**Background**
A builder of assembly and machine-loading cells needs a pneumatic parallel gripper with two jaws. It must pick up and centre machined workpieces of up to 3.3 kg, and fit adapter plates and fingers already in use.

**Goals**
- Both jaws move together, 10 mm each, in 0.07 s, and repeat within 0.01 mm.
- Summed grip of 660 N at 6 bar, 30 mm out along the fingers. Fingers reach up to 125 mm.
- Each jaw withstands 1,500 N along the finger, and static moments of 100 Nm (tilting along its travel), 65 Nm (tilting sideways) and 55 Nm (twisting about the finger).
- Mass at most 0.9 kg. Footprint at most 135 x 65 mm with the jaws open, plugs and centring sleeves included.
- Both end positions can be read by 4 mm magnetic switches or by flush M8 inductive switches that sense 1.5 mm.

**Constraints**
- Filtered air at 2 to 8 bar; dry indoor cells; IP40.
- Base: M6 on 66 x 38 mm; M3 air holes 47.4 mm apart, 17 mm behind the middle.
- Back: fixing holes 66 mm apart, 25 mm above the base; M5 air holes 49 mm apart, 15 mm above it. Front: G1/8 ports for hoses.
- Both mounting faces take 10 mm centring sleeves and 5 mm dowels.
- Fingers: two M6 holes per jaw, 20 mm apart, with 10 mm centring sleeves. The inner holes are 47 mm apart when closed, and the finger faces lie 55 mm above the base.
- 800 a year, as a mid-priced product.
- The maker is a precision machine shop. It has no budget for casting or forming dies, and one fitter assembles each unit at a bench.

**Design reasoning**

### What 660 N and 55 mm ask for

Each jaw must press with 330 N. At a friction of 0.1 the two faces hold 2 x 0.1 x 330 = 66 N, twice the 32 N weight of a 3.3 kg workpiece.

The finger faces are fixed 55 mm above the base, so cylinder, drive and jaw guide share that height. The worst load on a jaw is the 100 Nm moment with the jaw open, when least of it is in its guide.

### One drive for two jaws

| Option | Result |
|---|---|
| Two opposed pistons, joined by racks and a pinion | Each needs about a 30 mm bore. With 3 mm walls that takes 36 of the 55 mm. Two seals, and pinion backlash goes straight into the centring. Rejected |
| One piston and two bell cranks | Two pivots and four pin contacts, each with its own play. Rejected |
| One piston and a hooked wedge | One hardened piece pushes and pulls both jaws. Chosen |

The wedge sits on an upright piston under the jaws. Rising, the backs of its hooks spread the jaws; falling, its ledges draw them in. No spring is needed.

### Bore and ramp

The bore is 44 mm and the rod 12 mm. Closing uses the rod side: π/4 x (44² - 12²) = 1,407 mm², or 844 N at 6 bar. Opening has 1,521 mm² and 912 N.

Allowing 40 N for seal drag, ramps that turn 12 mm of piston stroke into 10 mm of jaw travel give (844 - 40) x 12/10 = 965 N. At a friction of 0.1 I estimate that ramps and slides pass 71.4% of it: 689 N, just 4% over.

| Change | Estimated grip | Why it loses |
|---|---|---|
| 42 mm bore | 620 N | Too weak by 40 N |
| 46 mm bore | 762 N | Leaves no wall to the air drillings |
| 10 mm piston stroke | 574 N | Too weak |
| 15 mm piston stroke | 861 N | Adds 3 mm to the cylinder and 3 mm to the wedge room: finger faces at 61 mm |

The ramps therefore lean 39.8° from upright. The bore stays round, as an oval would run into the drillings that join the front and back ports. Their near sides lie 23 mm from the axis, 1 mm outside the bore. The switch grooves leave 0.9 mm. Taken as a flat strip 4.2 mm wide, that wall sees 0.8 x 4.2² / (2 x 0.9²) = 9 MPa at 8 bar.

### Jaws that carry 100 Nm

A ball carriage on a 12 mm miniature rail is typically rated below 50 Nm. I use plain slides: ground steel jaws in a hard-anodised T-slot, greased. The foot is 24.42 x 11.92 mm in a 24.5 x 12 mm slot.

With the jaw open, about 36.7 mm of the foot is guided. The 100 Nm becomes a couple of 100 / (2/3 x 0.0367) = 4.1 kN. On the narrowest soles, two strips 3.8 mm wide, the peak is about 60 MPa, against a yield strength of about 500 MPa for the aluminium. How far the moment bends the slot's 9 mm lips, at their sharp inner corners, is still to be worked out.

### When one jaw touches first

All the force then goes through one ramp. Opening is the worse case: up to (912 - 40) x 12/10 = 1,046 N pushes the wedge sideways at 6 bar. The rod must not rub on the body under this load, so its hole is 0.16 mm clear all round. Two lugs on the wedge run in upright grooves in the slot walls and share the load with the piston's guide ring, 23 mm below. Even if the lugs took it all, 1,046 N / 41 mm² = 26 MPa, or 34 MPa at 8 bar.

### Air without outside pipes

- Closing: left port, riser, cross drilling, then a pocket in wall and roof that leads air past the raised piston.
- Opening: right port, riser, then a tunnel in the base plate to the piston's underside.

Front, back and base mouths are joined inside. All are plugged, and the user opens one pair. M5 purge ports lead into the wedge guide. O-rings seal the four air ways at the base plate; the recesses of both risers stay 0.6 mm clear of the bore's lead-in. The unit has no cables; switch leads and hoses belong to the cell.

### Reading the jaws

A ring magnet in the piston works switches in two front grooves. For inductive switches, each jaw carries an adjustable steel cam: one signals closed, the other open. Its head passes 1.0 mm from the switch. At the other end of travel the nearest steel above its face is 1.8 mm away, beyond the nominal 1.5 mm range. Tolerance and hysteresis can stretch that to about 2 mm, so the test must show that the switch lets go; if not, the scoop in the jaw must be deeper.

### Pieces for 800 a year

With no dies, everything is cut from bar or sheet.

| Piece | Material | Process and what it asks |
|---|---|---|
| Body | aluminium 7075-T6 | milled, honed, hard anodised; straight bore from below |
| Base plate | aluminium 7075-T6 | milled from both sides, hard anodised |
| Jaws (2) | 16MnCr5 | milled, case-hardened, ground; wheel run-outs |
| Wedge with rod | 16MnCr5 | turned, milled, case-hardened, ground |
| Piston | aluminium 7075-T6 | turned; rim, grooves and rod seat in one chucking |
| Cover | stainless 304 | laser-cut, countersunk |
| Jaw sleeves (4), mounting sleeves (2) | 100Cr6 | turned, ground |
| Switch cams (2) | 11SMnPb30 | turned, head milled, blackened |
| Switch bushes (2) | brass C360 | turned, slit |
| Seat blanks (2) | POM | turned, parted off as 1 mm discs |
| Label | PET | cut from film |

The body is aluminium because steel weighs 2.8 times as much and would break the mass limit. Bought parts are NBR seals, a POM guide ring, a neodymium magnet, screws, plugs and the check valve in the box.

### Building and servicing

1. Push the rod seal in from below, past a low rim.
2. Fit the cams, and slide a jaw in from each end.
3. Start the rod in its hole from above and push the jaws under the hooks. Lowering the wedge draws them home.
4. Fit the piston from below and tighten its screw to 7 Nm. The lugs stop the wedge from turning.
5. Add rings, base plate and cover, then bushes with their blanks, plugs, sleeves and label.

The piston seal can be changed from below, by taking off the base plate and piston. For the rod seal the cover comes off too, and the wedge is lifted out. The jaws stay in.

### Check against the brief

| Target | Verdict |
|---|---|
| 10 mm per jaw, together | Met: 12 mm of piston travel would give 10 mm, less 2 x 0.03 / cos 39.8° = 0.08 mm of play at the ramps. The piston's crown is therefore 0.1 mm lower: 12.1 x 10/12 - 0.08 = 10.0 mm |
| 0.07 s | To be tested. Closing air runs at 1,407 x 12.1 / 0.07 / 4.9 mm² = 50 m/s in the narrowest drilling |
| 0.01 mm repeatability | To be tested |
| 660 N at 6 bar | Reached on paper, and still to be tested. At a friction of 0.1 I expect (844 - 40) x 12/10 x 0.714 = 689 N, where a 42 mm bore would give 620 N. That is just 4% over on a guessed friction, so the grip must be measured before release |
| 3.3 kg workpiece | To be tested with the grip |
| 125 mm fingers | To be tested. The lever to the middle of the jaw's guide grows from 47 to 142 mm, so friction rises and grip falls |
| 1,500 N and the moments | To be tested. The 100 Nm alone gives about 60 MPa in the guide; loads that act together add to it |
| 0.9 kg | Met: 0.81 kg, to be confirmed on the scales |
| 135 x 65 mm | Met: 118.7 x 55.5 mm |
| Both switch types | To be tested. The cam's head lies 1.0 mm from the inductive switch, but covers only part of its face |
| 2 to 8 bar | To be tested for leaks at 8 bar and full stroke at 2 bar |
| IP40 | To be tested. An empty M8 seat would leave a 7 mm window into the slot, so each is delivered with a POM blank, a disc that the bush holds under the window until a switch takes its place |
| Mounting, air and finger patterns | Met. Base: M6 on 66 x 38 mm, M3 47.4 mm apart and 17 mm behind the middle. Back: holes 66 mm apart, 25 mm up; M5 49 mm apart, 15 mm up. Front: G1/8. Fingers: M6 20 mm apart, inner ones 47 mm, faces at 55 mm. Both mounting faces have 10 mm sleeve seats and 5 mm dowel holes, but the brief doesn't place the dowels: ask the buyer for the plates' drawings |
| 800 a year, no dies, one fitter | No dies and one fitter: met by the processes and order above. The volume, about four each working day, isn't shown: machining and fitting times are to be worked out |
| Mid-priced | Not costed |

Trade-offs I accept:

- The wedge does not lock itself. Without air the gripper lets go, so the cell must hold the pressure. As a falling workpiece can hurt someone, each gripper comes with a pilot-operated check valve in its box. It goes in the closing line, close to the gripper, with its pilot on the opening line, and has a hand vent to free the workpiece. Its holding time has to be tested.
- There is no cushion. Heavy fingers land on the piston's stops. This stays open: the heaviest fingers that stops and hooks can catch at 0.07 s must be worked out and tested before release, and heavier ones need throttled air.
- Only 1.1 mm of wall separates each G1/8 thread from the front fixing hole. The M6 threads there stop 11 mm up, 4 mm below the ports' axes, and only a plain hole passes the widest part of the ports.
- The front right M6 thread has just 7 mm left above its sleeve seat.
- The outer finger sleeve has 0.85 mm of jaw beside it, set by the finger pattern and the jaw's length.
- The top counterbores cut through the back sleeve seats, so sleeves go only into the face that is bolted on.

Open points, besides the other tests, the drawings, the times and the costing that the table leaves to do:

- No release without them: the grip at 6 bar, the holding time of the check valve, and the heaviest fingers that stops and hooks can catch at 0.07 s.
- To be worked out: how far the 100 Nm bends the slot's lips.

design.py (build123d, millimetres) builds the pieces and their assembly, and ends with product, the parts list, where each made piece names the folder of its shop programs. Its other words: bodies: what moves as one, the first standing still; joins: how the copies of a body hold; joints: a tree, each at 0 in the pose drawn; flexible: thin and springy; stops: copies that meet at the end of a range; couples: gears, screws, belts and cables; order: each copy with the way it comes from, and how far; show: about six seconds of the product at work; stands: false if it is held, hung or bolted down; mounted: what a wall, door or bench holds; carries: the load of its use; yearly: how many are made in a year; spec: the ratings, loads, sizes and flows of such a product; aside: pushed off its place meanwhile; drives: what moves each axis; tools: tool points with their payload. Part 1 of 2:

FILE: design.py
"""Pneumatic two-jaw parallel gripper, size 100, long stroke: a piston lifts a hooked wedge, which spreads two jaws in a T-slot."""
from math import acos, atan2, cos, degrees, pi, radians, sin, tan
from typing import NamedTuple

from build123d import *


class Drilled(NamedTuple):
    """A hole: its full diameter to depth, the angle of its point, and the chamfer at its mouth."""
    d: float
    depth: float
    point: float = 140
    mouth: float = 0.3


class Tapped(NamedTuple):
    """A thread in a core hole."""
    d: float
    pitch: float
    depth: float
    core: Drilled
    mouth: float = 0.2


def pair(x, y, z):
    return [(-x, y, z), (x, y, z)]


def four(x, y, z):
    return pair(x, -y, z) + pair(x, y, z)[::-1]


UP, DOWN, FRONT, BACK, OUTWARD = (0, 0, 1), (0, 0, -1), (0, -1, 0), (0, 1, 0), (1, 0, 0)
ON_FLOOR = (Align.CENTER, Align.CENTER, Align.MIN)

# Travel and ratings
JAW_STROKE = 10
RAMP_RISE = 12  # what the ramps need for the jaws' stroke
PISTON_STROKE = RAMP_RISE + 0.1  # makes up for the play at the ramps
JAW_RATIO = JAW_STROKE / RAMP_RISE
RAMP = degrees(atan2(JAW_STROKE, RAMP_RISE))  # lean of the wedge's hooks from upright
STROKE_SECONDS = 0.07
RATED_BAR, MOST_BAR = 6, 8
GRIP_NEWTONS, JAW_LOAD_NEWTONS, WORKPIECE_KG = 660, 1500, 3.3  # grip: the sum of both jaws
LONGEST_FINGER = 125
PITCH_NM, ROLL_NM, YAW_NM = 100, 65, 55  # static moments on a jaw, about Y, X and Z

# Body
LENGTH, WIDTH, HEIGHT = 100, 50, 53
LOWER_LENGTH, STEP_Z = 81, 24
RECESS_LENGTH, RECESS_Z = 54, 5.5
TOP_CHAMFER, CORNER_CHAMFER, EDGE, SMALL_EDGE = 1.2, 1, 0.5, 0.3
FRONT_Y, BACK_Y = -WIDTH / 2, WIDTH / 2
FLOOR_Z, FOOT_WIDTH, FOOT_HEIGHT, NECK_WIDTH = 32, 24.5, 12, 15
BACK_RELIEF = 0.2  # keeps an adapter plate off the jaw guide
LABEL_X, LABEL_Z, LABEL_LENGTH, LABEL_HEIGHT, LABEL_THICK = -27, 43, 25, 10, 0.2
LABEL_MARGIN, LABEL_SINK = 0.2, 0.3

# Cylinder
BORE, ROOF_Z, BORE_LEAD, BORE_LEAD_ANGLE = 44, 27.5, 0.7, 30  # the roof stops the piston
ROD = 12
ROD_HOLE = Drilled(ROD + 0.3, FLOOR_Z - ROOF_Z, 180)  # clear of the rod, which touches only its seal
GLAND_D, GLAND_Z, GLAND_WIDTH = 16, 28.2, 2.8
GLAND_MOUTH = Drilled(15, GLAND_Z - ROOF_Z, 180)  # a low rim that the rod seal is pushed past

# Wedge guide: an upright groove in each wall of the T-slot, under the cover
GUIDE_WIDTH, GUIDE_SPAN, GUIDE_CORNER = 5, 34, 2

# Fixing holes: M6 on 66 x 38 in the base, two through holes for M6 from the front
FIX_X, FIX_Y, FIX_SEAT_Z, SIDE_Z = 33, 19, 20, 25
FIX_THREAD = Tapped(6, 1, FIX_SEAT_Z + 2, Drilled(5, FIX_SEAT_Z + 4))
FRONT_FIX_THREAD = FIX_THREAD._replace(depth=11)
FIX_BORE = Drilled(9, HEIGHT - FIX_SEAT_Z, 180, 0.2)
SIDE_BORE = Drilled(11, 29, 180)
SIDE_HOLE = Drilled(6.6, WIDTH - SIDE_BORE.depth, 140, 0)
SLEEVE_SEAT = Drilled(10, 4, 180)  # for centring sleeves of 10, which go only into the face that is bolted on
DOWEL, DOWEL_X = Drilled(5, 7), 23.5  # for ISO 2338 dowels of 5
FIX_AT = four(FIX_X, FIX_Y, 0)
FRONT_FIX_AT, BACK_FIX_AT = FIX_AT[:2], FIX_AT[2:]
FIX_TOP_AT = four(FIX_X, FIX_Y, HEIGHT)
BASE_SEAT_AT = FIX_AT[1::2]
BASE_DOWEL_AT = pair(FIX_X, 0, 0)
SIDE_AT, BACK_SEAT_AT = pair(FIX_X, FRONT_Y, SIDE_Z), pair(FIX_X, BACK_Y, SIDE_Z)
BACK_DOWEL_AT = pair(DOWEL_X, BACK_Y, SIDE_Z)

# Air: the left line closes the jaws, the right one opens them
PORT_X, PORT_Z, PURGE_Z = 24.5, 15, 46
PORT = Tapped(9.728, 0.907, 8, Drilled(8.8, 11.5))  # G1/8, ISO 228
SMALL_PORT = Tapped(5, 0.8, 7, Drilled(4.2, 8.5))  # M5
CROSS_PORT = SMALL_PORT._replace(mouth=0.5)
PURGE_PORT = CROSS_PORT._replace(core=Drilled(4.2, 10))  # opens into the wedge guide
GALLERY = Drilled(3, WIDTH / 2 + 1, 140, 0)  # joins front and back port, drilled from both
CROSS_X, CROSS_Z = -19.5, 25.5
CROSS_WAY = Drilled(2.5, 19, 140, 0)  # into the top of the cylinder
INLET_WIDTH, INLET_FROM, INLET_TO, INLET_Z, INLET_TOP = 10, 16.5, 18.5, 25, 29  # a pocket that leads that air past the raised piston
INLET_ANGLE = -degrees(acos(2 * CROSS_X / BORE))
CLOSE_RISER = Drilled(3, CROSS_Z + 1 - RECESS_Z, 140, 0)  # from the left port up to the cross drilling
OPEN_RISER = Drilled(3, PORT_Z + 1 - RECESS_Z, 140, 0)  # from the right port down to the base plate
CLOSE_RISER_AT, OPEN_RISER_AT = (-20.5, -15.4, RECESS_Z), (23.8, -9.6, RECESS_Z)  # their O-rings stay clear of the bore's lead-in
BASE_PORT_X, BASE_PORT_Y = 23.7, 17  # hoseless M3 ports
BASE_WAY = Drilled(2.5, PORT_Z - RECESS_Z, 140, 0)
WAY_RING, WAY_CORD, WAY_GLAND = 3, 1, Drilled(5.2, 0.8, 180, 0)  # an ISO 3601 O-ring wherever an air way meets the base plate
PORT_AT, BACK_PORT_AT = pair(PORT_X, FRONT_Y, PORT_Z), pair(PORT_X, BACK_Y, PORT_Z)
PURGE_AT, BACK_PURGE_AT = (0, FRONT_Y, PURGE_Z), (0, BACK_Y - BACK_RELIEF, PURGE_Z)
CROSS_AT = (CROSS_X, FRONT_Y, CROSS_Z)
BASE_WAY_AT = pair(BASE_PORT_X, BASE_PORT_Y, RECESS_Z)
WAY_RING_AT = [CLOSE_RISER_AT, OPEN_RISER_AT, *BASE_WAY_AT]

# Switches: C-slots for 4 mm magnetic switches, upright seats for M8 inductive ones
GROOVE_X, GROOVE_WIDTH, GROOVE_TOP, GROOVE_DEPTH, GROOVE_SINK = 10.5, 3.2, 30.5, 3.5, 2.3
GROOVE_BORE = Drilled(4.2, GROOVE_TOP - GROOVE_WIDTH / 2 - RECESS_Z, 180, 0)  # behind the groove's lips
SWITCH_X, CLAMP_Z = 44, 27.7
SWITCH_LIP = 0.6  # stops the bush and the rim of the switch this far under the slot's floor
SWITCH_SEAT, SWITCH_WINDOW = Drilled(9.5, FLOOR_Z - SWITCH_LIP, 180, 0), Drilled(7, FLOOR_Z + 1, 140, 0)  # from the base
CLAMP_ACCESS = Drilled(4.5, 12)
CLAMP_THREAD = Tapped(4, 0.7, WIDTH / 2 - 3, Drilled(3.3, WIDTH / 2 - 2), 0)
GROOVE_AT = pair(GROOVE_X, FRONT_Y + GROOVE_SINK, RECESS_Z)
SWITCH_AT, CLAMP_AT = pair(SWITCH_X, 0, 0), pair(SWITCH_X, FRONT_Y, CLAMP_Z)
BUSH_D, BUSH_BORE, BUSH_LENGTH, BUSH_SLIT = SWITCH_SEAT.d - 0.08, 8, SWITCH_SEAT.depth - STEP_Z, 1
BLANK_THICK = 1  # a disc between lip and bush shuts a seat without a switch; the bush then sits that much lower

# Cover
COVER_LENGTH, COVER_WIDTH, COVER_THICK, COVER_CORNER = 32, 35, 1.5, 1.2
COVER_SCREW_X, COVER_SCREW_Y, COVER_HOLE, COVER_HEAD = 10.5, 12.5, 3.6, 5.6
COVER_THREAD = Tapped(3, 0.5, 5.5, Drilled(2.5, 6.5), 0.5)
COVER_SCREW_AT = four(COVER_SCREW_X, COVER_SCREW_Y, HEIGHT)

# Base plate
PLATE_LENGTH, PLATE_Z, PLATE_EDGE = RECESS_LENGTH - 0.2, 0.1, 0.6
PLATE_SCREW_X, PLATE_SCREW_Y, PLATE_HOLE = 16.5, 21, 4.5
HEAD_ROOM, HEAD_SEAT_Z = 8, 3
NOTCH_WIDTH, NOTCH_SINK = 4.6, 2.2
PLATE_THREAD = Tapped(4, 0.7, 9, Drilled(3.3, 10.5))
BASE_PORT = Tapped(3, 0.5, 4.9, Drilled(2.5, RECESS_Z + 1))  # M3
SPIGOT_D, SPIGOT_Z = BORE - 0.1, RECESS_Z + 3  # locates the plate, seals the bore and stops the piston
BASE_RING, BASE_RING_ROOT, BASE_RING_Z, BASE_RING_WIDTH = 41.5, 41.7, 5.7, 2  # ISO 3601 O-ring and its groove in the spigot
WELL_D, WELL_Z = 36, 2.3  # under the piston
TUNNEL_WIDTH, TUNNEL_HEIGHT, TUNNEL_TO = 20, 2, 16.1  # leads from the well, under the spigot, to the opening riser
TUNNEL_ANGLE = degrees(atan2(OPEN_RISER_AT[1], OPEN_RISER_AT[0]))
TUNNEL_WAY = Drilled(OPEN_RISER.d, RECESS_Z - WELL_Z, 180, 0)
PLATE_SCREW_AT = four(PLATE_SCREW_X, PLATE_SCREW_Y, RECESS_Z)

# Jaws, measured from the middle of the slot's floor with the gripper closed
PAD_GAP, PAD_LENGTH, PAD_Z = 33.3, 32.7, 55 - FLOOR_Z
PAD_START = PAD_GAP / 2
JAW_START, JAW_END = 0.5, PAD_START + PAD_LENGTH
FOOT_START = GUIDE_WIDTH / 2 + 0.3  # clear of the wedge's lugs
GUIDE_PLAY, NECK_PLAY = 0.08, 0.12  # before anodising
JAW_FOOT, JAW_NECK = FOOT_WIDTH - GUIDE_PLAY, NECK_WIDTH - NECK_PLAY
SOLE_Z, SHOULDER_Z = GUIDE_PLAY / 2, FOOT_HEIGHT - GUIDE_PLAY / 2
NOSE_Z = HEIGHT - FLOOR_Z - 0.2  # the part that runs under the cover
JAW_EDGE, JAW_CORNER = 0.4, 0.8
RELIEF_DEPTH, RELIEF_HEIGHT = 0.2, 2.6  # run-out for the grinding wheel
GREASE_D, GREASE_POINT, GREASE_X, GREASE_PITCH, GREASE_Y = 2.4, 120, 12, 8, 9.8  # grease pockets in sole and shoulders
GREASE_DEPTH = GREASE_D / 2 * tan(radians(90 - GREASE_POINT / 2))
GREASE_AT = [(GREASE_X + k * GREASE_PITCH, y) for y in (-GREASE_Y, GREASE_Y) for k in range(4)]
FINGER_X, FINGER_PITCH = 23.5, 20  # finger interface: two M6 with sleeves of 10
FINGER_SEAT = Drilled(10, 5, 180, 0.25)
FINGER_THREAD = Tapped(6, 1, 14, Drilled(5, 16), 0)
FINGER_AT = [(FINGER_X + k * FINGER_PITCH, 0, PAD_Z) for k in (0, 1)]
SLEEVE_D, SLEEVE_BORE, SLEEVE_PROUD = SLEEVE_SEAT.d - 0.01, 6.6, 3  # 10 g6, a slip fit in the H7 seats of body, jaw, finger and adapter
JAW_SLEEVE_EDGE = 0.7

# Wedge hooks: distances are square to the ramp, from the middle of the slot's floor
RAMP_BACK, RAMP_LEDGE, RAMP_LIP, RAMP_LEAD = 18.5, 14.5, 10.5, 0.8
HOOK_SLOT, WEB_SLOT, CORE_SLOT = 11, 6, 16
RAMP_PLAY, SIDE_ROOM = 0.03, 0.25  # on each face
WEB_WIDTH, WEB_FILLET = 4.8, 0.5
WEDGE_WIDTH, WEDGE_Z, WEDGE_HEIGHT, WEDGE_LENGTH = 14, 0.25, 8.5, 45.5
LUG_WIDTH, LUG_SPAN, LUG_TIP = GUIDE_WIDTH - 0.06, GUIDE_SPAN - 0.2, GUIDE_CORNER - 0.1  # the lugs run in the wedge guide
RAMP_PLANE = Plane((0, 0, 0), x_dir=(0, 1, 0), z_dir=(-sin(radians(RAMP)), 0, cos(radians(RAMP))))

# Switch cams in the jaws: the square head is the target, and keys the cam in its slot
CAM_Z, CAM_SLOT, CAM_SLOT_Z, CAM_SLOT_CORNER = 3.5, 6.5, 7.7, 2.5
CAM_BORE = Drilled(8, 22, 180)
CAM_D, CAM_LENGTH, CAM_HOLE = 7.9, 14, 2
CAM_HEAD, CAM_HEAD_WIDTH, CAM_HEAD_RISE = 5, CAM_SLOT - 0.1, CAM_SLOT_Z - CAM_Z - 0.1
CAM_HEAD_DROP, CAM_BELLY_DROP = 3.1, 1.6  # 1 and 2.5 from the face of a flush switch that senses 1.5
CAM_LAP = 1  # how far the head has passed the switch's axis at the end of the stroke
SCOOP_WIDTH, SCOOP_Z = 10, 1.2  # keeps the sole away from the switch over the whole stroke
CAM_SCREW_X = 42  # clear of the body with the jaws open
CAM_THREAD = Tapped(3, 0.5, JAW_FOOT / 2 - 2, Drilled(2.5, JAW_FOOT / 2 - 1))

# Piston and rod; heights on the piston are from the underside of its hub
PISTON_D, HUB_D, HUB_HEIGHT = BORE - 0.4, 24, 3.5  # only the seal and the guide ring touch the bore
PISTON_Z = SPIGOT_Z - HUB_HEIGHT
PISTON_HEIGHT = ROOF_Z - PISTON_STROKE - PISTON_Z
RING_BORE, RING_CORD, RING_ROOT, RING_Z, RING_WIDTH = 41, 1.78, 40.9, 4.4, 2  # AS568-030 X-ring and its groove
RING_LOBE, RING_WAIST = 0.4, 1.3
BAND_THICK, BAND_HEIGHT, BAND_GAP, BAND_Z, BAND_WIDTH = 1.5, 2.5, 1, 7.2, 2.6  # slit guide ring and its groove
MAGNET_D, MAGNET_BORE, MAGNET_HEIGHT, DISH_D = 35, 28, 2.5, 35.3
DISH_Z = PISTON_HEIGHT - MAGNET_HEIGHT - 0.3  # floor of the recess in the crown
ROD_SEAT_Z, SMALL_CORD, SMALL_GLAND, CENTRE_GLAND_D = 5.25, 1.5, 1.2, 9.6
PISTON_HOLE, PISTON_HEAD, PISTON_SINK = 6.6, 13.44, 0.1  # for an ISO 10642 M6 screw
ROD_D, ROD_LEAD, ROD_LEAD_ANGLE = ROD - 0.03, 1, 20
ROD_TIP = ROD_D - 2 * ROD_LEAD * tan(radians(ROD_LEAD_ANGLE))  # before the lead-in for the seal
ROD_END_Z = PISTON_Z + ROD_SEAT_Z - FLOOR_Z  # from the slot's floor, like the wedge's other heights
ROD_NECK, ROD_NECK_LENGTH, ROD_FILLET = ROD_D - 0.3, 1.2, 0.4  # run-out for the grinding wheel
ROD_NECK_SLOPE = (ROD_D - ROD_NECK) / 2 / tan(radians(ROD_LEAD_ANGLE))
ROD_THREAD = Tapped(6, 1, 13, Drilled(5, 15))

# Bought parts
PLUG_FLANGE, PLUG_FLANGE_THICK, PLUG_ROUND, PLUG_LENGTH, PLUG_KEY, PLUG_MOUTH = 14, 2.5, 0.8, 6, 5, 6
PLUG_RING, PLUG_GLAND_D, PLUG_NECK = 9.5, 12.8, 9
COVER_SCREW_LENGTH, PLATE_SCREW_LENGTH, PISTON_SCREW_LENGTH = 6, 10, 16
TORX_D, TORX_ROOT, TORX_FLUTE = 2.8, 2, 0.5  # ISO 10664 size 10
PLATE_HEAD, PLATE_HEAD_HEIGHT, PLATE_HEAD_ROUND = 7, 2.8, 1  # DIN 7984 M4
SMALL_PLUG_LENGTH, BASE_PLUG_LENGTH, CAM_SCREW_LENGTH, SWITCH_SCREW_LENGTH = 5, 4, 6, 8
SMALL_PLUG_SINK, CROSS_SINK, BASE_PLUG_SINK = 0.5, 0.8, 0.1  # set screws that shut air ways go in with thread sealant
LIP_HEIGHT, LIP_SPREAD = 2.5, 0.25


def turned(*points):
    """A solid about Z from its half section, as (radius, z)."""
    with BuildPart(mode=Mode.PRIVATE) as solid:
        with BuildSketch(Plane.XZ):
            Polygon(*points, align=None)
        revolve(axis=Axis.Z)
    return solid.part


def seated(place, facing, sink=0.0):
    """The place of a part whose Z axis looks out of a face, sunk into it."""
    return Plane(place, z_dir=facing).location * Pos(Z=-sink)


def hole(size, facing, *places):
    """Sinks a Drilled or Tapped hole into a face at each place."""
    core = size.core if isinstance(size, Tapped) else size
    r, c = size.d / 2, size.mouth
    mouth = [(0, 0), (r + c, 0), (r, -c)] if c else [(0, 0), (r, 0)]
    step = [(r, -size.depth), (core.d / 2, -size.depth)] if core is not size else []
    tip = core.depth + core.d / 2 * tan(radians(90 - core.point / 2))
    tool = turned(*mouth, *step, (core.d / 2, -core.depth), (0, -tip))
    with Locations(*[seated(place, facing) for place in places]):
        add(tool, mode=Mode.SUBTRACT)


def clipped(x0, y0, x1, y1, corner):
    """The corners of a rectangle that are cut off at 45 degrees, clockwise."""
    return [(x0, y0 + corner), (x0, y1 - corner), (x0 + corner, y1), (x1 - corner, y1),
            (x1, y1 - corner), (x1, y0 + corner), (x1 - corner, y0), (x0 + corner, y0)]


def symmetric(*half):
    """An outline from its right half."""
    return [*half, *[(-u, v) for u, v in reversed(half)]]


def radial(radius, angle):
    """A place in the plan, from the cylinder's axis."""
    return radius * cos(radians(angle)), radius * sin(radians(angle))


def ramp_x(distance, z):
    """Where a face of the ramp passes at height z."""
    return (distance - z * sin(radians(RAMP))) / cos(radians(RAMP))


T_SLOT = symmetric((FOOT_WIDTH / 2, FLOOR_Z), (FOOT_WIDTH / 2, FLOOR_Z + FOOT_HEIGHT), (NECK_WIDTH / 2, FLOOR_Z + FOOT_HEIGHT), (NECK_WIDTH / 2, HEIGHT + 2))
UPPER_PLAN = clipped(-LENGTH / 2, FRONT_Y, LENGTH / 2, BACK_Y, CORNER_CHAMFER)
LOWER_PLAN = clipped(-LOWER_LENGTH / 2, FRONT_Y, LOWER_LENGTH / 2, BACK_Y, EDGE)
FOOT_PLAN = clipped(FOOT_START, -JAW_FOOT / 2, JAW_END, JAW_FOOT / 2, JAW_CORNER)
PLATE_PLAN = clipped(-PLATE_LENGTH / 2, FRONT_Y, PLATE_LENGTH / 2, BACK_Y, EDGE)


def make_body():
    with BuildPart() as body:
        # Stepped block
        with BuildSketch(Plane.XY.offset(STEP_Z)):
            Polygon(*UPPER_PLAN[::-1], align=None)
        extrude(amount=HEIGHT - STEP_Z)
        chamfer(body.edges().group_by(Axis.Z)[-1], EDGE)
        with BuildSketch(Plane.YZ):
            with Locations((FRONT_Y, HEIGHT), (BACK_Y, HEIGHT)):
                RegularPolygon(TOP_CHAMFER, 4)
            with Locations((BACK_Y - BACK_RELIEF, FLOOR_Z)):
                Rectangle(BACK_RELIEF, HEIGHT, align=Align.MIN)
        extrude(amount=LENGTH, both=True, mode=Mode.SUBTRACT)
        with BuildSketch():
            Polygon(*LOWER_PLAN[::-1], align=None)
        extrude(amount=STEP_Z)
        Box(RECESS_LENGTH, WIDTH, RECESS_Z, align=ON_FLOOR, mode=Mode.SUBTRACT)

        # Jaw guide, with a lead-in at both ends
        with BuildSketch(Plane.YZ):
            Polygon(*T_SLOT, align=None)
        extrude(amount=LENGTH, both=True, mode=Mode.SUBTRACT)
        for depth in (EDGE, 0):
            with BuildSketch(Plane.YZ.offset(LENGTH / 2 - depth)):
                Polygon(*T_SLOT, align=None)
                if not depth:
                    offset(amount=EDGE, kind=Kind.INTERSECTION)
        lead_in = loft(ruled=True, mode=Mode.PRIVATE)
        add([lead_in, lead_in.mirror(Plane.YZ)], mode=Mode.SUBTRACT)

        # Wedge guide
        with BuildSketch(Plane.XY.offset(FLOOR_Z)):
            RectangleRounded(GUIDE_WIDTH, GUIDE_SPAN, GUIDE_CORNER)
        extrude(amount=HEIGHT - FLOOR_Z, mode=Mode.SUBTRACT)

        # Cylinder, rod hole and seal groove
        flare = BORE_LEAD * tan(radians(BORE_LEAD_ANGLE))
        add(turned((0, RECESS_Z), (BORE / 2 + flare, RECESS_Z), (BORE / 2, RECESS_Z + BORE_LEAD), (BORE / 2, ROOF_Z), (0, ROOF_Z)), mode=Mode.SUBTRACT)
        hole(ROD_HOLE, UP, (0, 0, FLOOR_Z))
        hole(GLAND_MOUTH, DOWN, (0, 0, ROOF_Z))
        with Locations((0, 0, GLAND_Z)):
            Cylinder(GLAND_D / 2, GLAND_WIDTH, align=ON_FLOOR, mode=Mode.SUBTRACT)

        # Fixing holes
        hole(FRONT_FIX_THREAD, DOWN, *FRONT_FIX_AT)
        hole(FIX_THREAD, DOWN, *BACK_FIX_AT)
        hole(FIX_BORE, UP, *FIX_TOP_AT)
        hole(SIDE_BORE, FRONT, *SIDE_AT)
        hole(SIDE_HOLE, BACK, *BACK_SEAT_AT)
        hole(SLEEVE_SEAT, DOWN, *BASE_SEAT_AT)
        hole(SLEEVE_SEAT, BACK, *BACK_SEAT_AT)
        hole(DOWEL, DOWN, *BASE_DOWEL_AT)
        hole(DOWEL, BACK, *BACK_DOWEL_AT)
        hole(COVER_THREAD, UP, *COVER_SCREW_AT)
        hole(PLATE_THREAD, DOWN, *PLATE_SCREW_AT)

        # Ports and air ways
        hole(PORT, FRONT, *PORT_AT)
        hole(SMALL_PORT, BACK, *BACK_PORT_AT)
        hole(GALLERY, FRONT, *PORT_AT)
        hole(GALLERY, BACK, *BACK_PORT_AT)
        hole(PURGE_PORT, FRONT, PURGE_AT)
        hole(PURGE_PORT, BACK, BACK_PURGE_AT)
        hole(CROSS_PORT, FRONT, CROSS_AT)
        hole(CROSS_WAY, FRONT, CROSS_AT)
        with BuildSketch(Plane.XY.offset(INLET_Z)):
            with Locations(radial((INLET_FROM + INLET_TO) / 2, INLET_ANGLE)):
                SlotCenterToCenter(INLET_TO - INLET_FROM, INLET_WIDTH, rotation=INLET_ANGLE)
        extrude(amount=INLET_TOP - INLET_Z, mode=Mode.SUBTRACT)
        hole(CLOSE_RISER, DOWN, CLOSE_RISER_AT)
        hole(OPEN_RISER, DOWN, OPEN_RISER_AT)
        hole(BASE_WAY, DOWN, *BASE_WAY_AT)
        hole(WAY_GLAND, DOWN, *WAY_RING_AT)

        # Switch grooves and seats; the seats scallop the ends of the lower block
        hole(GROOVE_BORE, DOWN, *GROOVE_AT)
        with BuildSketch(Plane.XZ.offset(WIDTH / 2)):
            with Locations(*[(x, GROOVE_TOP / 2) for x, _, _ in GROOVE_AT]):
                SlotOverall(GROOVE_TOP, GROOVE_WIDTH, rotation=90)
        extrude(amount=-GROOVE_DEPTH, mode=Mode.SUBTRACT)
        hole(SWITCH_SEAT, DOWN, *SWITCH_AT)
        hole(SWITCH_WINDOW, DOWN, *SWITCH_AT)
        hole(CLAMP_ACCESS, FRONT, *CLAMP_AT)
        hole(CLAMP_THREAD, FRONT, *CLAMP_AT)

        # Recess for the type label
        with BuildSketch(Plane.XZ.offset(WIDTH / 2)):
            with Locations((LABEL_X, LABEL_Z)):
                SlotOverall(LABEL_LENGTH + 2 * LABEL_MARGIN, LABEL_HEIGHT + 2 * LABEL_MARGIN)
        extrude(amount=-LABEL_SINK, mode=Mode.SUBTRACT)
    return body.part


def neck_plan(start):
    """A jaw's neck from above, clockwise from the inner end."""
    neck = JAW_NECK / 2
    return [(start, -neck), (start, neck), *clipped(start, -neck, JAW_END, neck, JAW_EDGE)[3:7]]


def make_jaw():
    foot, neck, e = JAW_FOOT / 2, JAW_NECK / 2, JAW_EDGE
    with BuildPart() as jaw:
        # T section, with the edges that lead in the guide chamfered
        with BuildSketch(Plane.XY.offset(SOLE_Z)):
            Polygon(*FOOT_PLAN[::-1], align=None)
        extrude(amount=SHOULDER_Z - SOLE_Z)
        with BuildSketch(Plane.YZ):
            with Locations(*[(y, z) for y in (-foot, foot) for z in (SOLE_Z, SHOULDER_Z)]):
                RegularPolygon(e, 4)
        extrude(amount=JAW_END, mode=Mode.SUBTRACT)
        with BuildSketch(Plane.XZ):
            with Locations((FOOT_START, SOLE_Z), (FOOT_START, SHOULDER_Z), (JAW_END, SOLE_Z)):
                RegularPolygon(e, 4)
        extrude(amount=foot, both=True, mode=Mode.SUBTRACT)
        with BuildSketch(Plane.XY.offset(SHOULDER_Z)):
            Polygon(*neck_plan(JAW_START)[::-1], align=None)
        extrude(amount=PAD_Z - SHOULDER_Z)
        with BuildSketch(Plane.YZ):
            with Locations((-neck, SHOULDER_Z), (neck, SHOULDER_Z)):
                Rectangle(2 * RELIEF_DEPTH, RELIEF_HEIGHT, align=(Align.CENTER, Align.MIN))
        extrude(amount=JAW_END, mode=Mode.SUBTRACT)
        with Locations((0, 0, NOSE_Z)):
            Box(PAD_GAP, NECK_WIDTH, PAD_Z, align=ON_FLOOR, mode=Mode.SUBTRACT)
        chamfer(jaw.edges().group_by(Axis.Z)[-1], e)

        # Slanted T-slot for the wedge's hook, and room for its core between two wings
        with BuildSketch(RAMP_PLANE):
            Polygon(*symmetric((HOOK_SLOT / 2, -RAMP_BACK), (HOOK_SLOT / 2, -RAMP_LEDGE), (WEB_SLOT / 2, -RAMP_LEDGE),
                               (WEB_SLOT / 2, -RAMP_LIP), (CORE_SLOT / 2, -RAMP_LIP), (CORE_SLOT / 2, 0)), align=None)
        extrude(amount=PAD_Z, both=True, mode=Mode.SUBTRACT)
        with BuildSketch(Plane.XZ):
            with Locations((ramp_x(RAMP_BACK, NOSE_Z), NOSE_Z)):
                RegularPolygon(RAMP_LEAD, 4)
        extrude(amount=foot, both=True, mode=Mode.SUBTRACT)

        # Grease pockets
        pocket = turned((0, 0), (GREASE_D / 2, 0), (0, -GREASE_DEPTH))
        with Locations(*[seated((x, y, z), facing) for x, y in GREASE_AT for z, facing in ((SOLE_Z, DOWN), (SHOULDER_Z, UP))]):
            add(pocket, mode=Mode.SUBTRACT)

        # Finger holes
        hole(FINGER_SEAT, UP, *FINGER_AT)
        hole(FINGER_THREAD, UP, *FINGER_AT)

        # Pocket for the switch cam, and the scoop over the switch
        hole(CAM_BORE, OUTWARD, (JAW_END, 0, CAM_Z))
        with BuildSketch():
            with Locations((JAW_END, 0)):
                RectangleRounded(2 * CAM_BORE.depth, CAM_SLOT, CAM_SLOT_CORNER)
        extrude(amount=CAM_SLOT_Z, mode=Mode.SUBTRACT)
        with BuildSketch():
            with Locations((SWITCH_X - JAW_STROKE / 2, 0)):
                SlotCenterToCenter(JAW_STROKE, SCOOP_WIDTH)
        extrude(amount=SCOOP_Z, mode=Mode.SUBTRACT)
        hole(CAM_THREAD, FRONT, (CAM_SCREW_X, -foot, CAM_Z))
    return jaw.part


def wedge_outline(back, length):
    """The wedge's side view, with its slanted faces at that distance."""
    top = WEDGE_Z + WEDGE_HEIGHT
    tip_z = (back - length / 2 * cos(radians(RAMP))) / sin(radians(RAMP))
    return symmetric((length / 2, WEDGE_Z), (length / 2, tip_z), (ramp_x(back, top), top))


def make_wedge():
    hook, web = HOOK_SLOT / 2 - SIDE_ROOM, WEB_WIDTH / 2
    ledge, core = RAMP_LEDGE + RAMP_PLAY, RAMP_LIP - SIDE_ROOM
    with BuildPart() as wedge:
        with BuildSketch(Plane.XZ):
            Polygon(*wedge_outline(RAMP_BACK - RAMP_PLAY, WEDGE_LENGTH), align=None)
        extrude(amount=WEDGE_WIDTH / 2, both=True)

        # Four slanted grooves leave a T-shaped hook at each end, chamfered where it enters its jaw
        with BuildSketch(RAMP_PLANE) as groove:
            Polygon((web, -core), (web, -ledge), (hook, -ledge), (hook, -RAMP_BACK), (WEDGE_WIDTH, -RAMP_BACK), (WEDGE_WIDTH, -core), align=None)
            fillet(groove.vertices().group_by(Axis.X)[0], WEB_FILLET)
            mirror(about=Plane.YZ)
        grooves = extrude(amount=2 * WEDGE_HEIGHT, both=True, dir=RAMP_PLANE.z_dir, mode=Mode.PRIVATE)
        add([grooves, grooves.mirror(Plane.YZ)], mode=Mode.SUBTRACT)
        low = wedge.edges().filter_by_position(Axis.Z, 0, WEDGE_Z + 1)
        chamfer([edge for edge in low if all(abs(abs(v.Y) - hook) < 0.01 for v in edge.vertices())], JAW_EDGE)

        # Two lugs share the side load with the piston's guide ring when one jaw meets the work first
        with BuildSketch(Plane.XY.offset(WEDGE_Z)) as lugs:
            Polygon(*clipped(-LUG_WIDTH / 2, -LUG_SPAN / 2, LUG_WIDTH / 2, LUG_SPAN / 2, LUG_TIP)[::-1], align=None)
            Rectangle(2 * LUG_WIDTH, WEDGE_WIDTH)
            fillet(lugs.vertices().sort_by_distance((0, 0, 0))[:4], WEB_FILLET)
        extrude(amount=WEDGE_HEIGHT)
        with BuildSketch(Plane.XZ.offset(WEDGE_WIDTH / 2)):
            with Locations(*[(x, z) for x in (-LUG_WIDTH / 2 - EDGE, LUG_WIDTH / 2 + EDGE) for z in (WEDGE_Z, WEDGE_Z + WEDGE_HEIGHT)]):
                RegularPolygon(2 * EDGE, 4)
        lead_ins = extrude(amount=LUG_SPAN / 2, mode=Mode.PRIVATE)
        add([lead_ins, lead_ins.mirror(Plane.XZ)], mode=Mode.SUBTRACT)

        # Piston rod, in one piece with the wedge
        neck_z = WEDGE_Z - ROD_NECK_LENGTH
        with BuildSketch(Plane.XZ) as rod:
            Polygon((0, ROD_END_Z), (ROD_TIP / 2, ROD_END_Z), (ROD_D / 2, ROD_END_Z + ROD_LEAD), (ROD_D / 2, neck_z), (ROD_NECK / 2, neck_z + ROD_NECK_SLOPE),
                    (ROD_NECK / 2, WEDGE_Z), (WEDGE_WIDTH / 2 - EDGE, WEDGE_Z), (0, WEDGE_Z + EDGE), align=None)
            fillet(rod.vertices().sort_by_distance((ROD_NECK / 2, WEDGE_Z))[0], ROD_FILLET)
        revolve(axis=Axis.Z)
        hole(ROD_THREAD, DOWN, (0, 0, ROD_END_Z))
    return wedge.part


def make_piston():
    with BuildPart() as piston:
        with Locations((0, 0, HUB_HEIGHT)):
            Cylinder(PISTON_D / 2, PISTON_HEIGHT - HUB_HEIGHT, align=ON_FLOOR)
        chamfer(piston.edges().filter_by(GeomType.CIRCLE), SMALL_EDGE)
        Cylinder(HUB_D / 2, HUB_HEIGHT, align=ON_FLOOR)
        chamfer(piston.edges().group_by(Axis.Z)[0], SMALL_EDGE)

        # Grooves for the seal and the guide ring
        for z, width in ((RING_Z, RING_WIDTH), (BAND_Z, BAND_WIDTH)):
            with BuildSketch(Plane.XY.offset(z)):
                Circle(BORE / 2)
                Circle(RING_ROOT / 2, mode=Mode.SUBTRACT)
            extrude(amount=width, mode=Mode.SUBTRACT)

        # Recess for the magnet, seats for the rod and the centre ring
        hole(Drilled(DISH_D, PISTON_HEIGHT - DISH_Z, 180), UP, (0, 0, PISTON_HEIGHT))
        hole(Drilled(ROD, DISH_Z - ROD_SEAT_Z, 180), UP, (0, 0, DISH_Z))
        hole(Drilled(CENTRE_GLAND_D, SMALL_GLAND, 180, 0), UP, (0, 0, ROD_SEAT_Z))
        hole(Drilled(PISTON_HOLE, PISTON_HEIGHT, 180, (PISTON_HEAD - PISTON_HOLE) / 2 + PISTON_SINK), DOWN, (0, 0, 0))
    return piston.part


def make_base_plate():
    with BuildPart() as plate:
        with BuildSketch(Plane.XY.offset(PLATE_Z)):
            Polygon(*PLATE_PLAN[::-1], align=None)
        extrude(amount=RECESS_Z - PLATE_Z)
        with BuildSketch(Plane.YZ):
            with Locations((FRONT_Y, RECESS_Z), (BACK_Y, RECESS_Z)):
                RegularPolygon(PLATE_EDGE, 4)
        extrude(amount=PLATE_LENGTH, both=True, mode=Mode.SUBTRACT)

        # Spigot with the groove for its O-ring
        with Locations((0, 0, RECESS_Z)):
            Cylinder(SPIGOT_D / 2, SPIGOT_Z - RECESS_Z, align=ON_FLOOR)
        chamfer(plate.edges().group_by(Axis.Z)[-1], SMALL_EDGE)
        with BuildSketch(Plane.XY.offset(BASE_RING_Z)):
            Circle(BORE / 2)
            Circle(BASE_RING_ROOT / 2, mode=Mode.SUBTRACT)
        extrude(amount=BASE_RING_WIDTH, mode=Mode.SUBTRACT)

        # Well and air tunnel
        with Locations((0, 0, WELL_Z)):
            Cylinder(WELL_D / 2, SPIGOT_Z, align=ON_FLOOR, mode=Mode.SUBTRACT)
        with BuildSketch(Plane.XY.offset(WELL_Z)):
            with Locations(radial(TUNNEL_TO / 2, TUNNEL_ANGLE)):
                SlotCenterToCenter(TUNNEL_TO, TUNNEL_WIDTH, rotation=TUNNEL_ANGLE)
        extrude(amount=TUNNEL_HEIGHT, mode=Mode.SUBTRACT)
        hole(TUNNEL_WAY, UP, OPEN_RISER_AT)

        # Switch notches, and screw seats that are open to the edge
        with BuildSketch():
            with Locations(*pair(GROOVE_X, FRONT_Y, 0)):
                SlotCenterToCenter(2 * NOTCH_SINK, NOTCH_WIDTH, rotation=90)
        extrude(amount=RECESS_Z, mode=Mode.SUBTRACT)
        with BuildSketch():
            with Locations(*four(PLATE_SCREW_X, WIDTH / 2, 0)):
                SlotCenterToCenter(WIDTH - 2 * PLATE_SCREW_Y, HEAD_ROOM, rotation=90)
        extrude(amount=HEAD_SEAT_Z, mode=Mode.SUBTRACT)
        hole(Drilled(PLATE_HOLE, RECESS_Z, 180, 0), UP, *PLATE_SCREW_AT)
        hole(BASE_PORT, DOWN, *pair(BASE_PORT_X, BASE_PORT_Y, PLATE_Z))
    return plate.part


def make_cover():
    with BuildPart() as cover:
        with BuildSketch():
            RectangleRounded(COVER_LENGTH, COVER_WIDTH, COVER_CORNER)
        extrude(amount=COVER_THICK)
        with Locations(*four(COVER_SCREW_X, COVER_SCREW_Y, COVER_THICK)):
            CounterSinkHole(COVER_HOLE / 2, COVER_HEAD / 2, counter_sink_angle=90)
    return cover.part


def sleeve(seat, edge):
    length = seat.depth + SLEEVE_PROUD
    with BuildPart() as ring:
        Cylinder(SLEEVE_D / 2, length, align=ON_FLOOR)
        chamfer(ring.edges().filter_by(GeomType.CIRCLE), edge)
        hole(Drilled(SLEEVE_BORE, length), UP, (0, 0, length))
        hole(Drilled(SLEEVE_BORE, length), DOWN, (0, 0, 0))
    return ring.part


def make_jaw_sleeve():
    return sleeve(FINGER_SEAT, JAW_SLEEVE_EDGE)


def make_mounting_sleeve():
    return sleeve(SLEEVE_SEAT, EDGE)


def make_switch_cam():  # +X is toward the switch
    with BuildPart() as cam:
        with Locations((0, 0, CAM_HEAD)):
            Cylinder(CAM_D / 2, CAM_LENGTH - CAM_HEAD, align=ON_FLOOR)
        chamfer(cam.edges().group_by(Axis.Z)[-1], SMALL_EDGE)
        with Locations((CAM_BELLY_DROP, 0, CAM_HEAD)):
            Box(CAM_D, CAM_D, CAM_LENGTH, align=(Align.MIN, Align.CENTER, Align.MIN), mode=Mode.SUBTRACT)
        with Locations((-CAM_HEAD_RISE, 0, 0)):
            Box(CAM_HEAD_RISE + CAM_HEAD_DROP, CAM_HEAD_WIDTH, CAM_HEAD, align=(Align.MIN, Align.CENTER, Align.MIN))
        chamfer(cam.edges().group_by(Axis.Z)[0], SMALL_EDGE)
        Hole(CAM_HOLE / 2)
    return cam.part


def make_switch_bush():
    with BuildPart() as bush:
        Cylinder(BUSH_D / 2, BUSH_LENGTH, align=ON_FLOOR)
        chamfer(bush.edges().filter_by(GeomType.CIRCLE), SMALL_EDGE)
        Hole(BUSH_BORE / 2)
        Box(BUSH_D, BUSH_SLIT, BUSH_LENGTH, align=(Align.MIN, Align.CENTER, Align.MIN), mode=Mode.SUBTRACT)
    return bush.part


def make_seat_blank():
    with BuildPart() as blank:
        Cylinder(BUSH_D / 2, BLANK_THICK, align=ON_FLOOR)
        chamfer(blank.edges().filter_by(GeomType.CIRCLE), SMALL_EDGE)
    return blank.part


def make_label():
    with BuildPart() as label:
        with BuildSketch():
            SlotOverall(LABEL_LENGTH, LABEL_HEIGHT)
        extrude(amount=LABEL_THICK)
    return label.part


def hexagon(key):
    with BuildSketch(mode=Mode.PRIVATE) as socket:
        RegularPolygon(key / 2, 6, major_radius=False)
    return socket.sketch


def torx():
    with BuildSketch(mode=Mode.PRIVATE) as socket:
        Circle(TORX_D / 2)
        with PolarLocations(TORX_ROOT / 2 + TORX_FLUTE, 6):
            Circle(TORX_FLUTE, mode=Mode.SUBTRACT)
    return socket.sketch


def socket_screw(profile, top, socket, depth, rounded=0.0):
    """A bought screw from its half section, with a socket in its top; rounded: the radius on the rim of its head."""
    with BuildPart() as screw:
        with BuildSketch(Plane.XZ) as half:
            Polygon(*profile, align=None)
            if rounded:
                fillet(half.vertices().group_by(Axis.Y)[-1].sort_by(Axis.X)[-1], rounded)
        revolve(axis=Axis.Z)
        extrude(socket.moved(Pos(Z=top)), amount=-depth, mode=Mode.SUBTRACT)
    return screw.part


def screw_tip(d, length):
    return [(0, -length), (0.4 * d, -length), (d / 2, 0.1 * d - length)]


def countersunk_screw(d, length, head, socket):
    return socket_screw([*screw_tip(d, length), (d / 2, (d - head) / 2), (head / 2, 0), (0, 0)], 0, socket, 0.44 * d)


def set_screw(d, length):
    return socket_screw([*screw_tip(d, length), (d / 2, -0.1 * d), (0.4 * d, 0), (0, 0)], 0, hexagon(d / 2), 0.4 * length)


def make_cover_screw():
    return countersunk_screw(COVER_THREAD.d, COVER_SCREW_LENGTH, COVER_HEAD, torx())


def make_piston_screw():
    return countersunk_screw(ROD_THREAD.d, PISTON_SCREW_LENGTH, PISTON_HEAD, hexagon(4))


def make_plate_screw():
    head, top = PLATE_HEAD / 2, PLATE_HEAD_HEIGHT
    return socket_screw([*screw_tip(PLATE_THREAD.d, PLATE_SCREW_LENGTH), (PLATE_THREAD.d / 2, 0), (head, 0), (head, top), (0, top)],
                        top, hexagon(2.5), depth=2.3, rounded=PLATE_HEAD_ROUND)


def make_port_plug():
    flange, thick = PLUG_FLANGE / 2, PLUG_FLANGE_THICK
    return socket_screw([*screw_tip(PORT.d, PLUG_LENGTH), (PORT.d / 2, 0), (PLUG_NECK / 2, 0), (PLUG_NECK / 2, SMALL_GLAND),
                         (PLUG_GLAND_D / 2, SMALL_GLAND), (PLUG_GLAND_D / 2, 0), (flange, 0), (flange, thick),
                         (PLUG_MOUTH / 2, thick), (0, thick - PLUG_MOUTH / 2)], thick, hexagon(PLUG_KEY), depth=5, rounded=PLUG_ROUND)


def make_small_plug():
    return set_screw(SMALL_PORT.d, SMALL_PLUG_LENGTH)


def make_base_plug():
    return set_screw(BASE_PORT.d, BASE_PLUG_LENGTH)


def make_cam_screw():
    return set_screw(CAM_THREAD.d, CAM_SCREW_LENGTH)


def make_switch_screw():
    return set_screw(CLAMP_THREAD.d, SWITCH_SCREW_LENGTH)


def o_ring(bore, cord):
    with BuildPart() as ring:
        Torus((bore + cord) / 2, cord / 2)
    return ring.part


def make_piston_seal():  # four lobes, as seated in its groove
    with BuildPart() as seal:
        with BuildSketch(Plane.XZ):
            with Locations(((RING_ROOT + RING_CORD) / 2, 0)):
                Rectangle(RING_WAIST, RING_WAIST)
                with GridLocations(RING_CORD - 2 * RING_LOBE, RING_CORD - 2 * RING_LOBE, 2, 2):
                    Circle(RING_LOBE)
        revolve(axis=Axis.Z)
    return seal.part


def make_guide_ring():
    with BuildPart() as ring:
        Cylinder(RING_ROOT / 2 + BAND_THICK, BAND_HEIGHT, align=ON_FLOOR)
        Hole(RING_ROOT / 2)
        Box(BAND_GAP, BORE, BAND_HEIGHT, align=(Align.CENTER, Align.MIN, Align.MIN), mode=Mode.SUBTRACT)
    return ring.part


def make_base_ring():
    return o_ring(BASE_RING, SMALL_CORD)


def make_way_ring():
    return o_ring(WAY_RING, WAY_CORD)


def make_centre_ring():
    return o_ring(ROD_THREAD.d, SMALL_CORD)


def make_plug_ring():
    return o_ring(PLUG_RING, SMALL_CORD)


def make_rod_seal():  # a U section with its lips toward the cylinder
    inner, outer = ROD / 2, GLAND_D / 2
    middle = (inner + outer) / 2
    with BuildPart() as seal:
        with BuildSketch(Plane.XZ):
            Polygon((inner, 0), (inner + 0.5, 0), (middle, LIP_HEIGHT / 2), (outer - 0.5, 0), (outer, 0), (outer + LIP_SPREAD, 0.6),
                    (outer, 2), (outer, LIP_HEIGHT), (inner, LIP_HEIGHT), (inner, 2), (inner - LIP_SPREAD, 0.6), align=None)
        revolve(axis=Axis.Z)
    return seal.part


def make_magnet():
    with BuildPart() as magnet:
        Cylinder(MAGNET_D / 2, MAGNET_HEIGHT, align=ON_FLOOR)
        Hole(MAGNET_BORE / 2)
    return magnet.part

if __name__ == "__main__":
    jaw, jaw_sleeve, cam, cam_screw = make_jaw(), make_jaw_sleeve(), make_switch_cam(), make_cam_screw()
    port_plug, plug_ring, small_plug, base_plug = make_port_plug(), make_plug_ring(), make_small_plug(), make_base_plug()
    cover_screw, plate_screw, mounting_sleeve = make_cover_screw(), make_plate_screw(), make_mounting_sleeve()
    bush, blank, switch_screw, way_ring = make_switch_bush(), make_seat_blank(), make_switch_screw(), make_way_ring()
    right, left = Location((0, 0, FLOOR_Z)), Location((0, 0, FLOOR_Z), (0, 0, 180))
    piston = Location((0, 0, PISTON_Z))
    closed_cam = Plane((SWITCH_X - CAM_LAP + CAM_HEAD, 0, CAM_Z), x_dir=DOWN, z_dir=(-1, 0, 0)).location
    open_cam = Plane((SWITCH_X - JAW_STROKE + CAM_LAP - CAM_HEAD, 0, CAM_Z), x_dir=DOWN, z_dir=OUTWARD).location
    assembly = Compound(children=[
        Location() * make_body(),  # Body-1
        Location((0, 0, GLAND_Z + GLAND_WIDTH - LIP_HEIGHT)) * make_rod_seal(),  # Rod seal-1
        *[side * jaw for side in (right, left)],  # Jaw
        *[side * seated(at, UP, FINGER_SEAT.depth) * jaw_sleeve for side in (right, left) for at in FINGER_AT],  # Jaw sleeve
        *[place * cam for place in (right * closed_cam, left * open_cam)],  # Switch cam
        *[side * seated((CAM_SCREW_X, -CAM_D / 2, CAM_Z), FRONT, -CAM_SCREW_LENGTH) * cam_screw for side in (right, left)],  # Cam screw
        right * make_wedge(),  # Wedge-1
        piston * make_piston(),  # Piston-1
        piston * Pos(Z=ROD_SEAT_Z - SMALL_GLAND / 2) * make_centre_ring(),  # Centre ring-1
        piston * seated((0, 0, 0), DOWN, PISTON_SINK) * make_piston_screw(),  # Piston screw-1
        piston * Pos(Z=RING_Z + RING_WIDTH / 2) * make_piston_seal(),  # Piston seal-1
        piston * Pos(Z=BAND_Z + (BAND_WIDTH - BAND_HEIGHT) / 2) * make_guide_ring(),  # Guide ring-1
        piston * Pos(Z=DISH_Z) * make_magnet(),  # Magnet-1
        Location() * make_base_plate(),  # Base plate-1
        Location((0, 0, BASE_RING_Z + BASE_RING_WIDTH / 2)) * make_base_ring(),  # Base ring-1
        *[seated(at, DOWN, WAY_GLAND.depth / 2) * way_ring for at in WAY_RING_AT],  # Way ring
        *[seated(at, DOWN) * plate_screw for at in four(PLATE_SCREW_X, PLATE_SCREW_Y, HEAD_SEAT_Z)],  # Plate screw
        *[seated(at, DOWN, BASE_PLUG_SINK) * base_plug for at in pair(BASE_PORT_X, BASE_PORT_Y, PLATE_Z)],  # Base plug
        Location((0, 0, HEIGHT)) * make_cover(),  # Cover-1
        *[seated(at, UP, -COVER_THICK) * cover_screw for at in COVER_SCREW_AT],  # Cover screw
        *[seated(at, FRONT) * port_plug for at in PORT_AT],  # Port plug
        *[seated(at, FRONT, -SMALL_GLAND / 2) * plug_ring for at in PORT_AT],  # Plug ring
        seated(PURGE_AT, FRONT, SMALL_PLUG_SINK) * small_plug,  # Small plug-1
        seated(BACK_PURGE_AT, BACK, SMALL_PLUG_SINK) * small_plug,  # Small plug-2
        seated(CROSS_AT, FRONT, CROSS_SINK) * small_plug,  # Small plug-3
        seated(BACK_PORT_AT[0], BACK, SMALL_PLUG_SINK) * small_plug,  # Small plug-4
        seated(BACK_PORT_AT[1], BACK, SMALL_PLUG_SINK) * small_plug,  # Small plug-5
        *[Location(at) * Pos(Z=STEP_Z - BLANK_THICK) * bush for at in SWITCH_AT],  # Switch bush
        *[Location(at) * Pos(Z=SWITCH_SEAT.depth - BLANK_THICK) * blank for at in SWITCH_AT],  # Seat blank
        *[seated(at, FRONT, -SWITCH_SCREW_LENGTH) * switch_screw for at in pair(SWITCH_X, -BUSH_D / 2, CLAMP_Z)],  # Switch screw
        *[seated(at, BACK, SLEEVE_SEAT.depth) * mounting_sleeve for at in BACK_SEAT_AT],  # Mounting sleeve
        Plane.XZ.location * Pos(LABEL_X, LABEL_Z, WIDTH / 2 - LABEL_SINK) * make_label(),  # Label-1
    ])


def copies(name, *numbers):
    return [f"{name}-{n}" for n in numbers]


def thread(male, d, pitch, z0, z1):
    return [{"male": male, "d": d, "pitch": pitch, "from": [0, 0, z0], "to": [0, 0, z1]}]


def put(names, way=None, travel=20):
    return {"put": names, "from": list(way), "travel": travel} if way else {"put": names}


def jaw_steps(n, side):
    return [put([f"Jaw-{n}"]), put([f"Switch cam-{n}"], (side, 0, 0), 25), put([f"Cam screw-{n}"], (0, -side, 0), 15)]


def drawn_out(n, side):
    return {f"{name}-{n}": [side * WEDGE_LENGTH / 2, 0, 0] for name in ("Jaw", "Switch cam", "Cam screw")}


CLOSING_AREA = pi / 4 * (BORE ** 2 - ROD ** 2)
OLIVE = "#5b6353 hard anodised"

# Air supply: 2 to 8 bar from an outside 5/2 valve. There are no electric parts. Every mouth has its plug, and the user takes out one pair:
# the G1/8 in the front for hoses, or the M5 in the back or the M3 in the base for a hoseless feed, whose O-rings lie in recesses of the adapter plate.
# The wedge does not lock itself and there is no brake: air pressure holds the grip, and without air the gripper lets go.
# A pilot-operated check valve with a hand vent, for the closing line, comes in the box.
# Closing line: left port, gallery, riser, cross drilling, pocket, top of the piston. Opening line: right port, gallery, riser, tunnel, underside of the piston.
product = {
    "name": "Pneumatic two-jaw parallel gripper, size 100",
    "yearly": 800,
    "pieces": {
        "Body": {"folder": "body", "material": "aluminium 7075-T6", "finish": OLIVE},
        "Base plate": {"folder": "base_plate", "material": "aluminium 7075-T6", "finish": OLIVE},
        "Jaw": {"folder": "jaw", "material": "case-hardening steel 16MnCr5", "finish": "#7d7068 steel"},
        "Wedge": {"folder": "wedge", "material": "case-hardening steel 16MnCr5", "finish": "steel"},
        "Piston": {"folder": "piston", "material": "aluminium 7075-T6", "finish": "aluminium"},
        "Cover": {"folder": "cover", "material": "stainless steel 304", "finish": "#2c4854 steel"},
        "Jaw sleeve": {"folder": "jaw_sleeve", "material": "bearing steel 100Cr6", "finish": "steel"},
        "Mounting sleeve": {"folder": "mounting_sleeve", "material": "bearing steel 100Cr6", "finish": "steel"},
        "Switch cam": {"folder": "switch_cam", "material": "free-cutting steel 11SMnPb30", "finish": "blackened steel"},
        "Switch bush": {"folder": "switch_bush", "material": "brass C360", "finish": "brass"},
        "Seat blank": {"folder": "seat_blank", "material": "acetal (POM)", "finish": "#2d2f31 plastic"},
        "Label": {"folder": "label", "material": "PET", "finish": "#2b8fdc plastic"},
        "Rod seal": {"bought": f"pneumatic rod lip seal NBR {ROD} x {GLAND_D} x {LIP_HEIGHT}", "material": "rubber NBR", "finish": "black rubber", "grams": 0.2},
        "Piston seal": {"bought": f"pneumatic X-ring seal NBR {RING_BORE} x {RING_CORD}", "material": "rubber NBR", "finish": "black rubber", "grams": 0.4},
        "Guide ring": {"bought": f"slit piston guide ring POM for bore {BORE}, {BAND_HEIGHT} x {BAND_THICK}", "material": "acetal (POM)", "finish": "white plastic",
                       "grams": 0.7, "flexible": True},
        "Base ring": {"bought": f"ORING {BASE_RING}x{SMALL_CORD}", "material": "rubber NBR"},
        "Way ring": {"bought": f"ORING {WAY_RING}x{WAY_CORD}", "material": "rubber NBR"},
        "Centre ring": {"bought": f"ORING 6x{SMALL_CORD}", "material": "rubber NBR"},
        "Plug ring": {"bought": f"ORING {PLUG_RING}x{SMALL_CORD}", "material": "rubber NBR"},
        "Magnet": {"bought": f"ring magnet NdFeB N35H {MAGNET_D} x {MAGNET_BORE} x {MAGNET_HEIGHT}, axially magnetised", "finish": "nickel", "grams": 6.5,
                   "material": "steel"},
        "Piston screw": {"bought": "ISO10642 M6x16", "finish": "blackened steel"},
        "Plate screw": {"bought": "low-head socket screw DIN 7984 M4x10", "material": "steel", "finish": "blackened steel", "grams": 1.6,
                        "threads": thread(True, PLATE_THREAD.d, PLATE_THREAD.pitch, 0, -PLATE_SCREW_LENGTH)},
        "Cover screw": {"bought": "countersunk Torx screw DIN 965 M3x6", "material": "steel", "finish": "#566a72 steel", "grams": 0.4,
                        "threads": thread(True, COVER_THREAD.d, COVER_THREAD.pitch, (COVER_THREAD.d - COVER_HEAD) / 2, -COVER_SCREW_LENGTH)},
        "Port plug": {"bought": "flanged socket plug G1/8, zinc-plated", "material": "steel", "finish": "#8fb0b2 zinc steel", "grams": 5,
                      "threads": thread(True, PORT.d, PORT.pitch, 0, -PLUG_LENGTH)},
        "Small plug": {"bought": "ISO4026 M5x5", "finish": "blackened steel"},
        "Base plug": {"bought": "ISO4026 M3x4", "finish": "blackened steel"},
        "Cam screw": {"bought": "ISO4026 M3x6", "finish": "blackened steel"},
        "Switch screw": {"bought": "ISO4026 M4x8", "finish": "blackened steel"},
    },
    "bodies": {
        "frame": ["Body-1"],
        "piston": ["Piston-1", "Wedge-1", "Piston screw-1", "Piston seal-1", "Guide ring-1", "Centre ring-1", "Magnet-1"],
        "right jaw": ["Jaw-1", "Jaw sleeve-1", "Jaw sleeve-2", "Switch cam-1", "Cam screw-1"],
        "left jaw": ["Jaw-2", "Jaw sleeve-3", "Jaw sleeve-4", "Switch cam-2", "Cam screw-2"],
    },
    "joins": [
        *[[f"Jaw sleeve-{n}", f"Jaw-{(n + 1) // 2}", "rests"] for n in (1, 2, 3, 4)],  # slipped into their seats, and trapped there by the fingers
        *[[f"Mounting sleeve-{n}", "Body-1", "rests"] for n in (1, 2)],  # pushed into the back or the base, and trapped there by the adapter plate
        *[[f"Seat blank-{n}", f"Switch bush-{n}", "rests"] for n in (1, 2)],  # lies on the bush's rim, and is trapped there by the lip of the seat
        ["Magnet-1", "Piston-1", "glue"],
        ["Label-1", "Body-1", "glue"],
    ],
    "joints": [
        {"name": "piston", "type": "slide", "on": "frame", "moves": "piston", "at": [0, 0, ROOF_Z], "axis": [0, 0, 1], "range": [0, PISTON_STROKE]},
        {"name": "right jaw", "type": "slide", "on": "frame", "moves": "right jaw", "at": [JAW_END / 2, 0, FLOOR_Z + FOOT_HEIGHT / 2], "axis": [1, 0, 0], "range": [0, PISTON_STROKE * JAW_RATIO]},
        {"name": "left jaw", "type": "slide", "on": "frame", "moves": "left jaw", "at": [-JAW_END / 2, 0, FLOOR_Z + FOOT_HEIGHT / 2], "axis": [-1, 0, 0], "range": [0, PISTON_STROKE * JAW_RATIO]},
    ],
    "stops": [
        {"joint": "piston", "at": 0, "between": ["Piston-1", "Base plate-1"]},
        {"joint": "piston", "at": PISTON_STROKE, "between": ["Piston-1", "Body-1"]},
    ],
    "couples": [
        {"follows": "right jaw", "drive": "piston", "ratio": JAW_RATIO, "between": ["Jaw-1", "Wedge-1"]},
        {"follows": "left jaw", "drive": "piston", "ratio": JAW_RATIO, "between": ["Jaw-2", "Wedge-1"]},
    ],
    # The cylinder is bored in the body; its rating is the closing force, the smaller of the two
    "drives": [{"joint": "piston", "by": ["Body-1", "Piston-1"], "rated": round(CLOSING_AREA * RATED_BAR / 10),
                "peak": round(CLOSING_AREA * MOST_BAR / 10), "speed": round(PISTON_STROKE / STROKE_SECONDS)}],
    "tools": [{"on": "Jaw-1", "at": [FINGER_X + FINGER_PITCH / 2, 0, FLOOR_Z + PAD_Z], "payload_kg": WORKPIECE_KG}],
    # Bore, rod, seals and guide ring get lithium grease for pneumatics; T-slot, wedge guide, hooks and the jaws' pockets get high-pressure MoS2 grease.
    # Screws that join pieces get medium threadlocker.
    "order": [
        put(["Body-1"]),
        put(["Rod seal-1"], DOWN, 35),  # pushed straight past the rim of its groove
        {"group": "right jaw", "steps": jaw_steps(1, 1)},
        {"group": "left jaw", "steps": jaw_steps(2, -1)},
        put(["@right jaw"], OUTWARD, 60),
        put(["@left jaw"], (-1, 0, 0), 60),
        # The jaws stand drawn out while the rod is started in its hole; they are then pushed under the hooks, which draw them home as the wedge goes down
        {**put(["Wedge-1"], UP, 50), "aside": {**drawn_out(1, 1), **drawn_out(2, -1)}},
        {"group": "piston", "steps": [put(["Piston-1"]), put(["Magnet-1"], UP, 10), put(["Piston seal-1"], DOWN, 15), put(["Guide ring-1"], UP, 10),
                                      put(["Centre ring-1"], UP, 10)]},
        put(["@piston"], DOWN, 25),
        put(["Piston screw-1"], DOWN, 25),  # 7 Nm; the lugs keep the wedge from turning
        put(copies("Way ring", 1, 2, 3, 4), DOWN, 10),
        {"group": "base plate", "steps": [put(["Base plate-1"]), put(["Base ring-1"], UP, 10), put(copies("Base plug", 1, 2), DOWN, 10)]},
        put(["@base plate"], DOWN, 15),
        put(copies("Plate screw", 1, 2, 3, 4), DOWN),
        put(["Cover-1"], UP, 10),
        put(copies("Cover screw", 1, 2, 3, 4), UP, 15),
        *[step for n in (1, 2) for step in ({"group": f"seat {n}", "steps": [put([f"Switch bush-{n}"]), put([f"Seat blank-{n}"], UP, 10)]},
                                            put([f"@seat {n}"], DOWN, 40))],
        put(copies("Switch screw", 1, 2), FRONT, 30),
        put(copies("Small plug", 1, 3), FRONT, 15),
        put(copies("Small plug", 2, 4, 5), BACK, 15),
        *[step for n in (1, 2) for step in ({"group": f"plug {n}", "steps": [put([f"Port plug-{n}"]), put([f"Plug ring-{n}"], BACK, 10)]},
                                            put([f"@plug {n}"], FRONT, 15))],
        put(copies("Jaw sleeve", 1, 2, 3, 4), UP, 10),
        put(copies("Mounting sleeve", 1, 2), BACK, 15),
        put(["Label-1"], FRONT, 10),
    ],
    "stands": False,
    "mounted": ["Body-1"],
    "carries": [{"on": [f"Jaw-{n}"], "newtons": JAW_LOAD_NEWTONS} for n in (1, 2)],
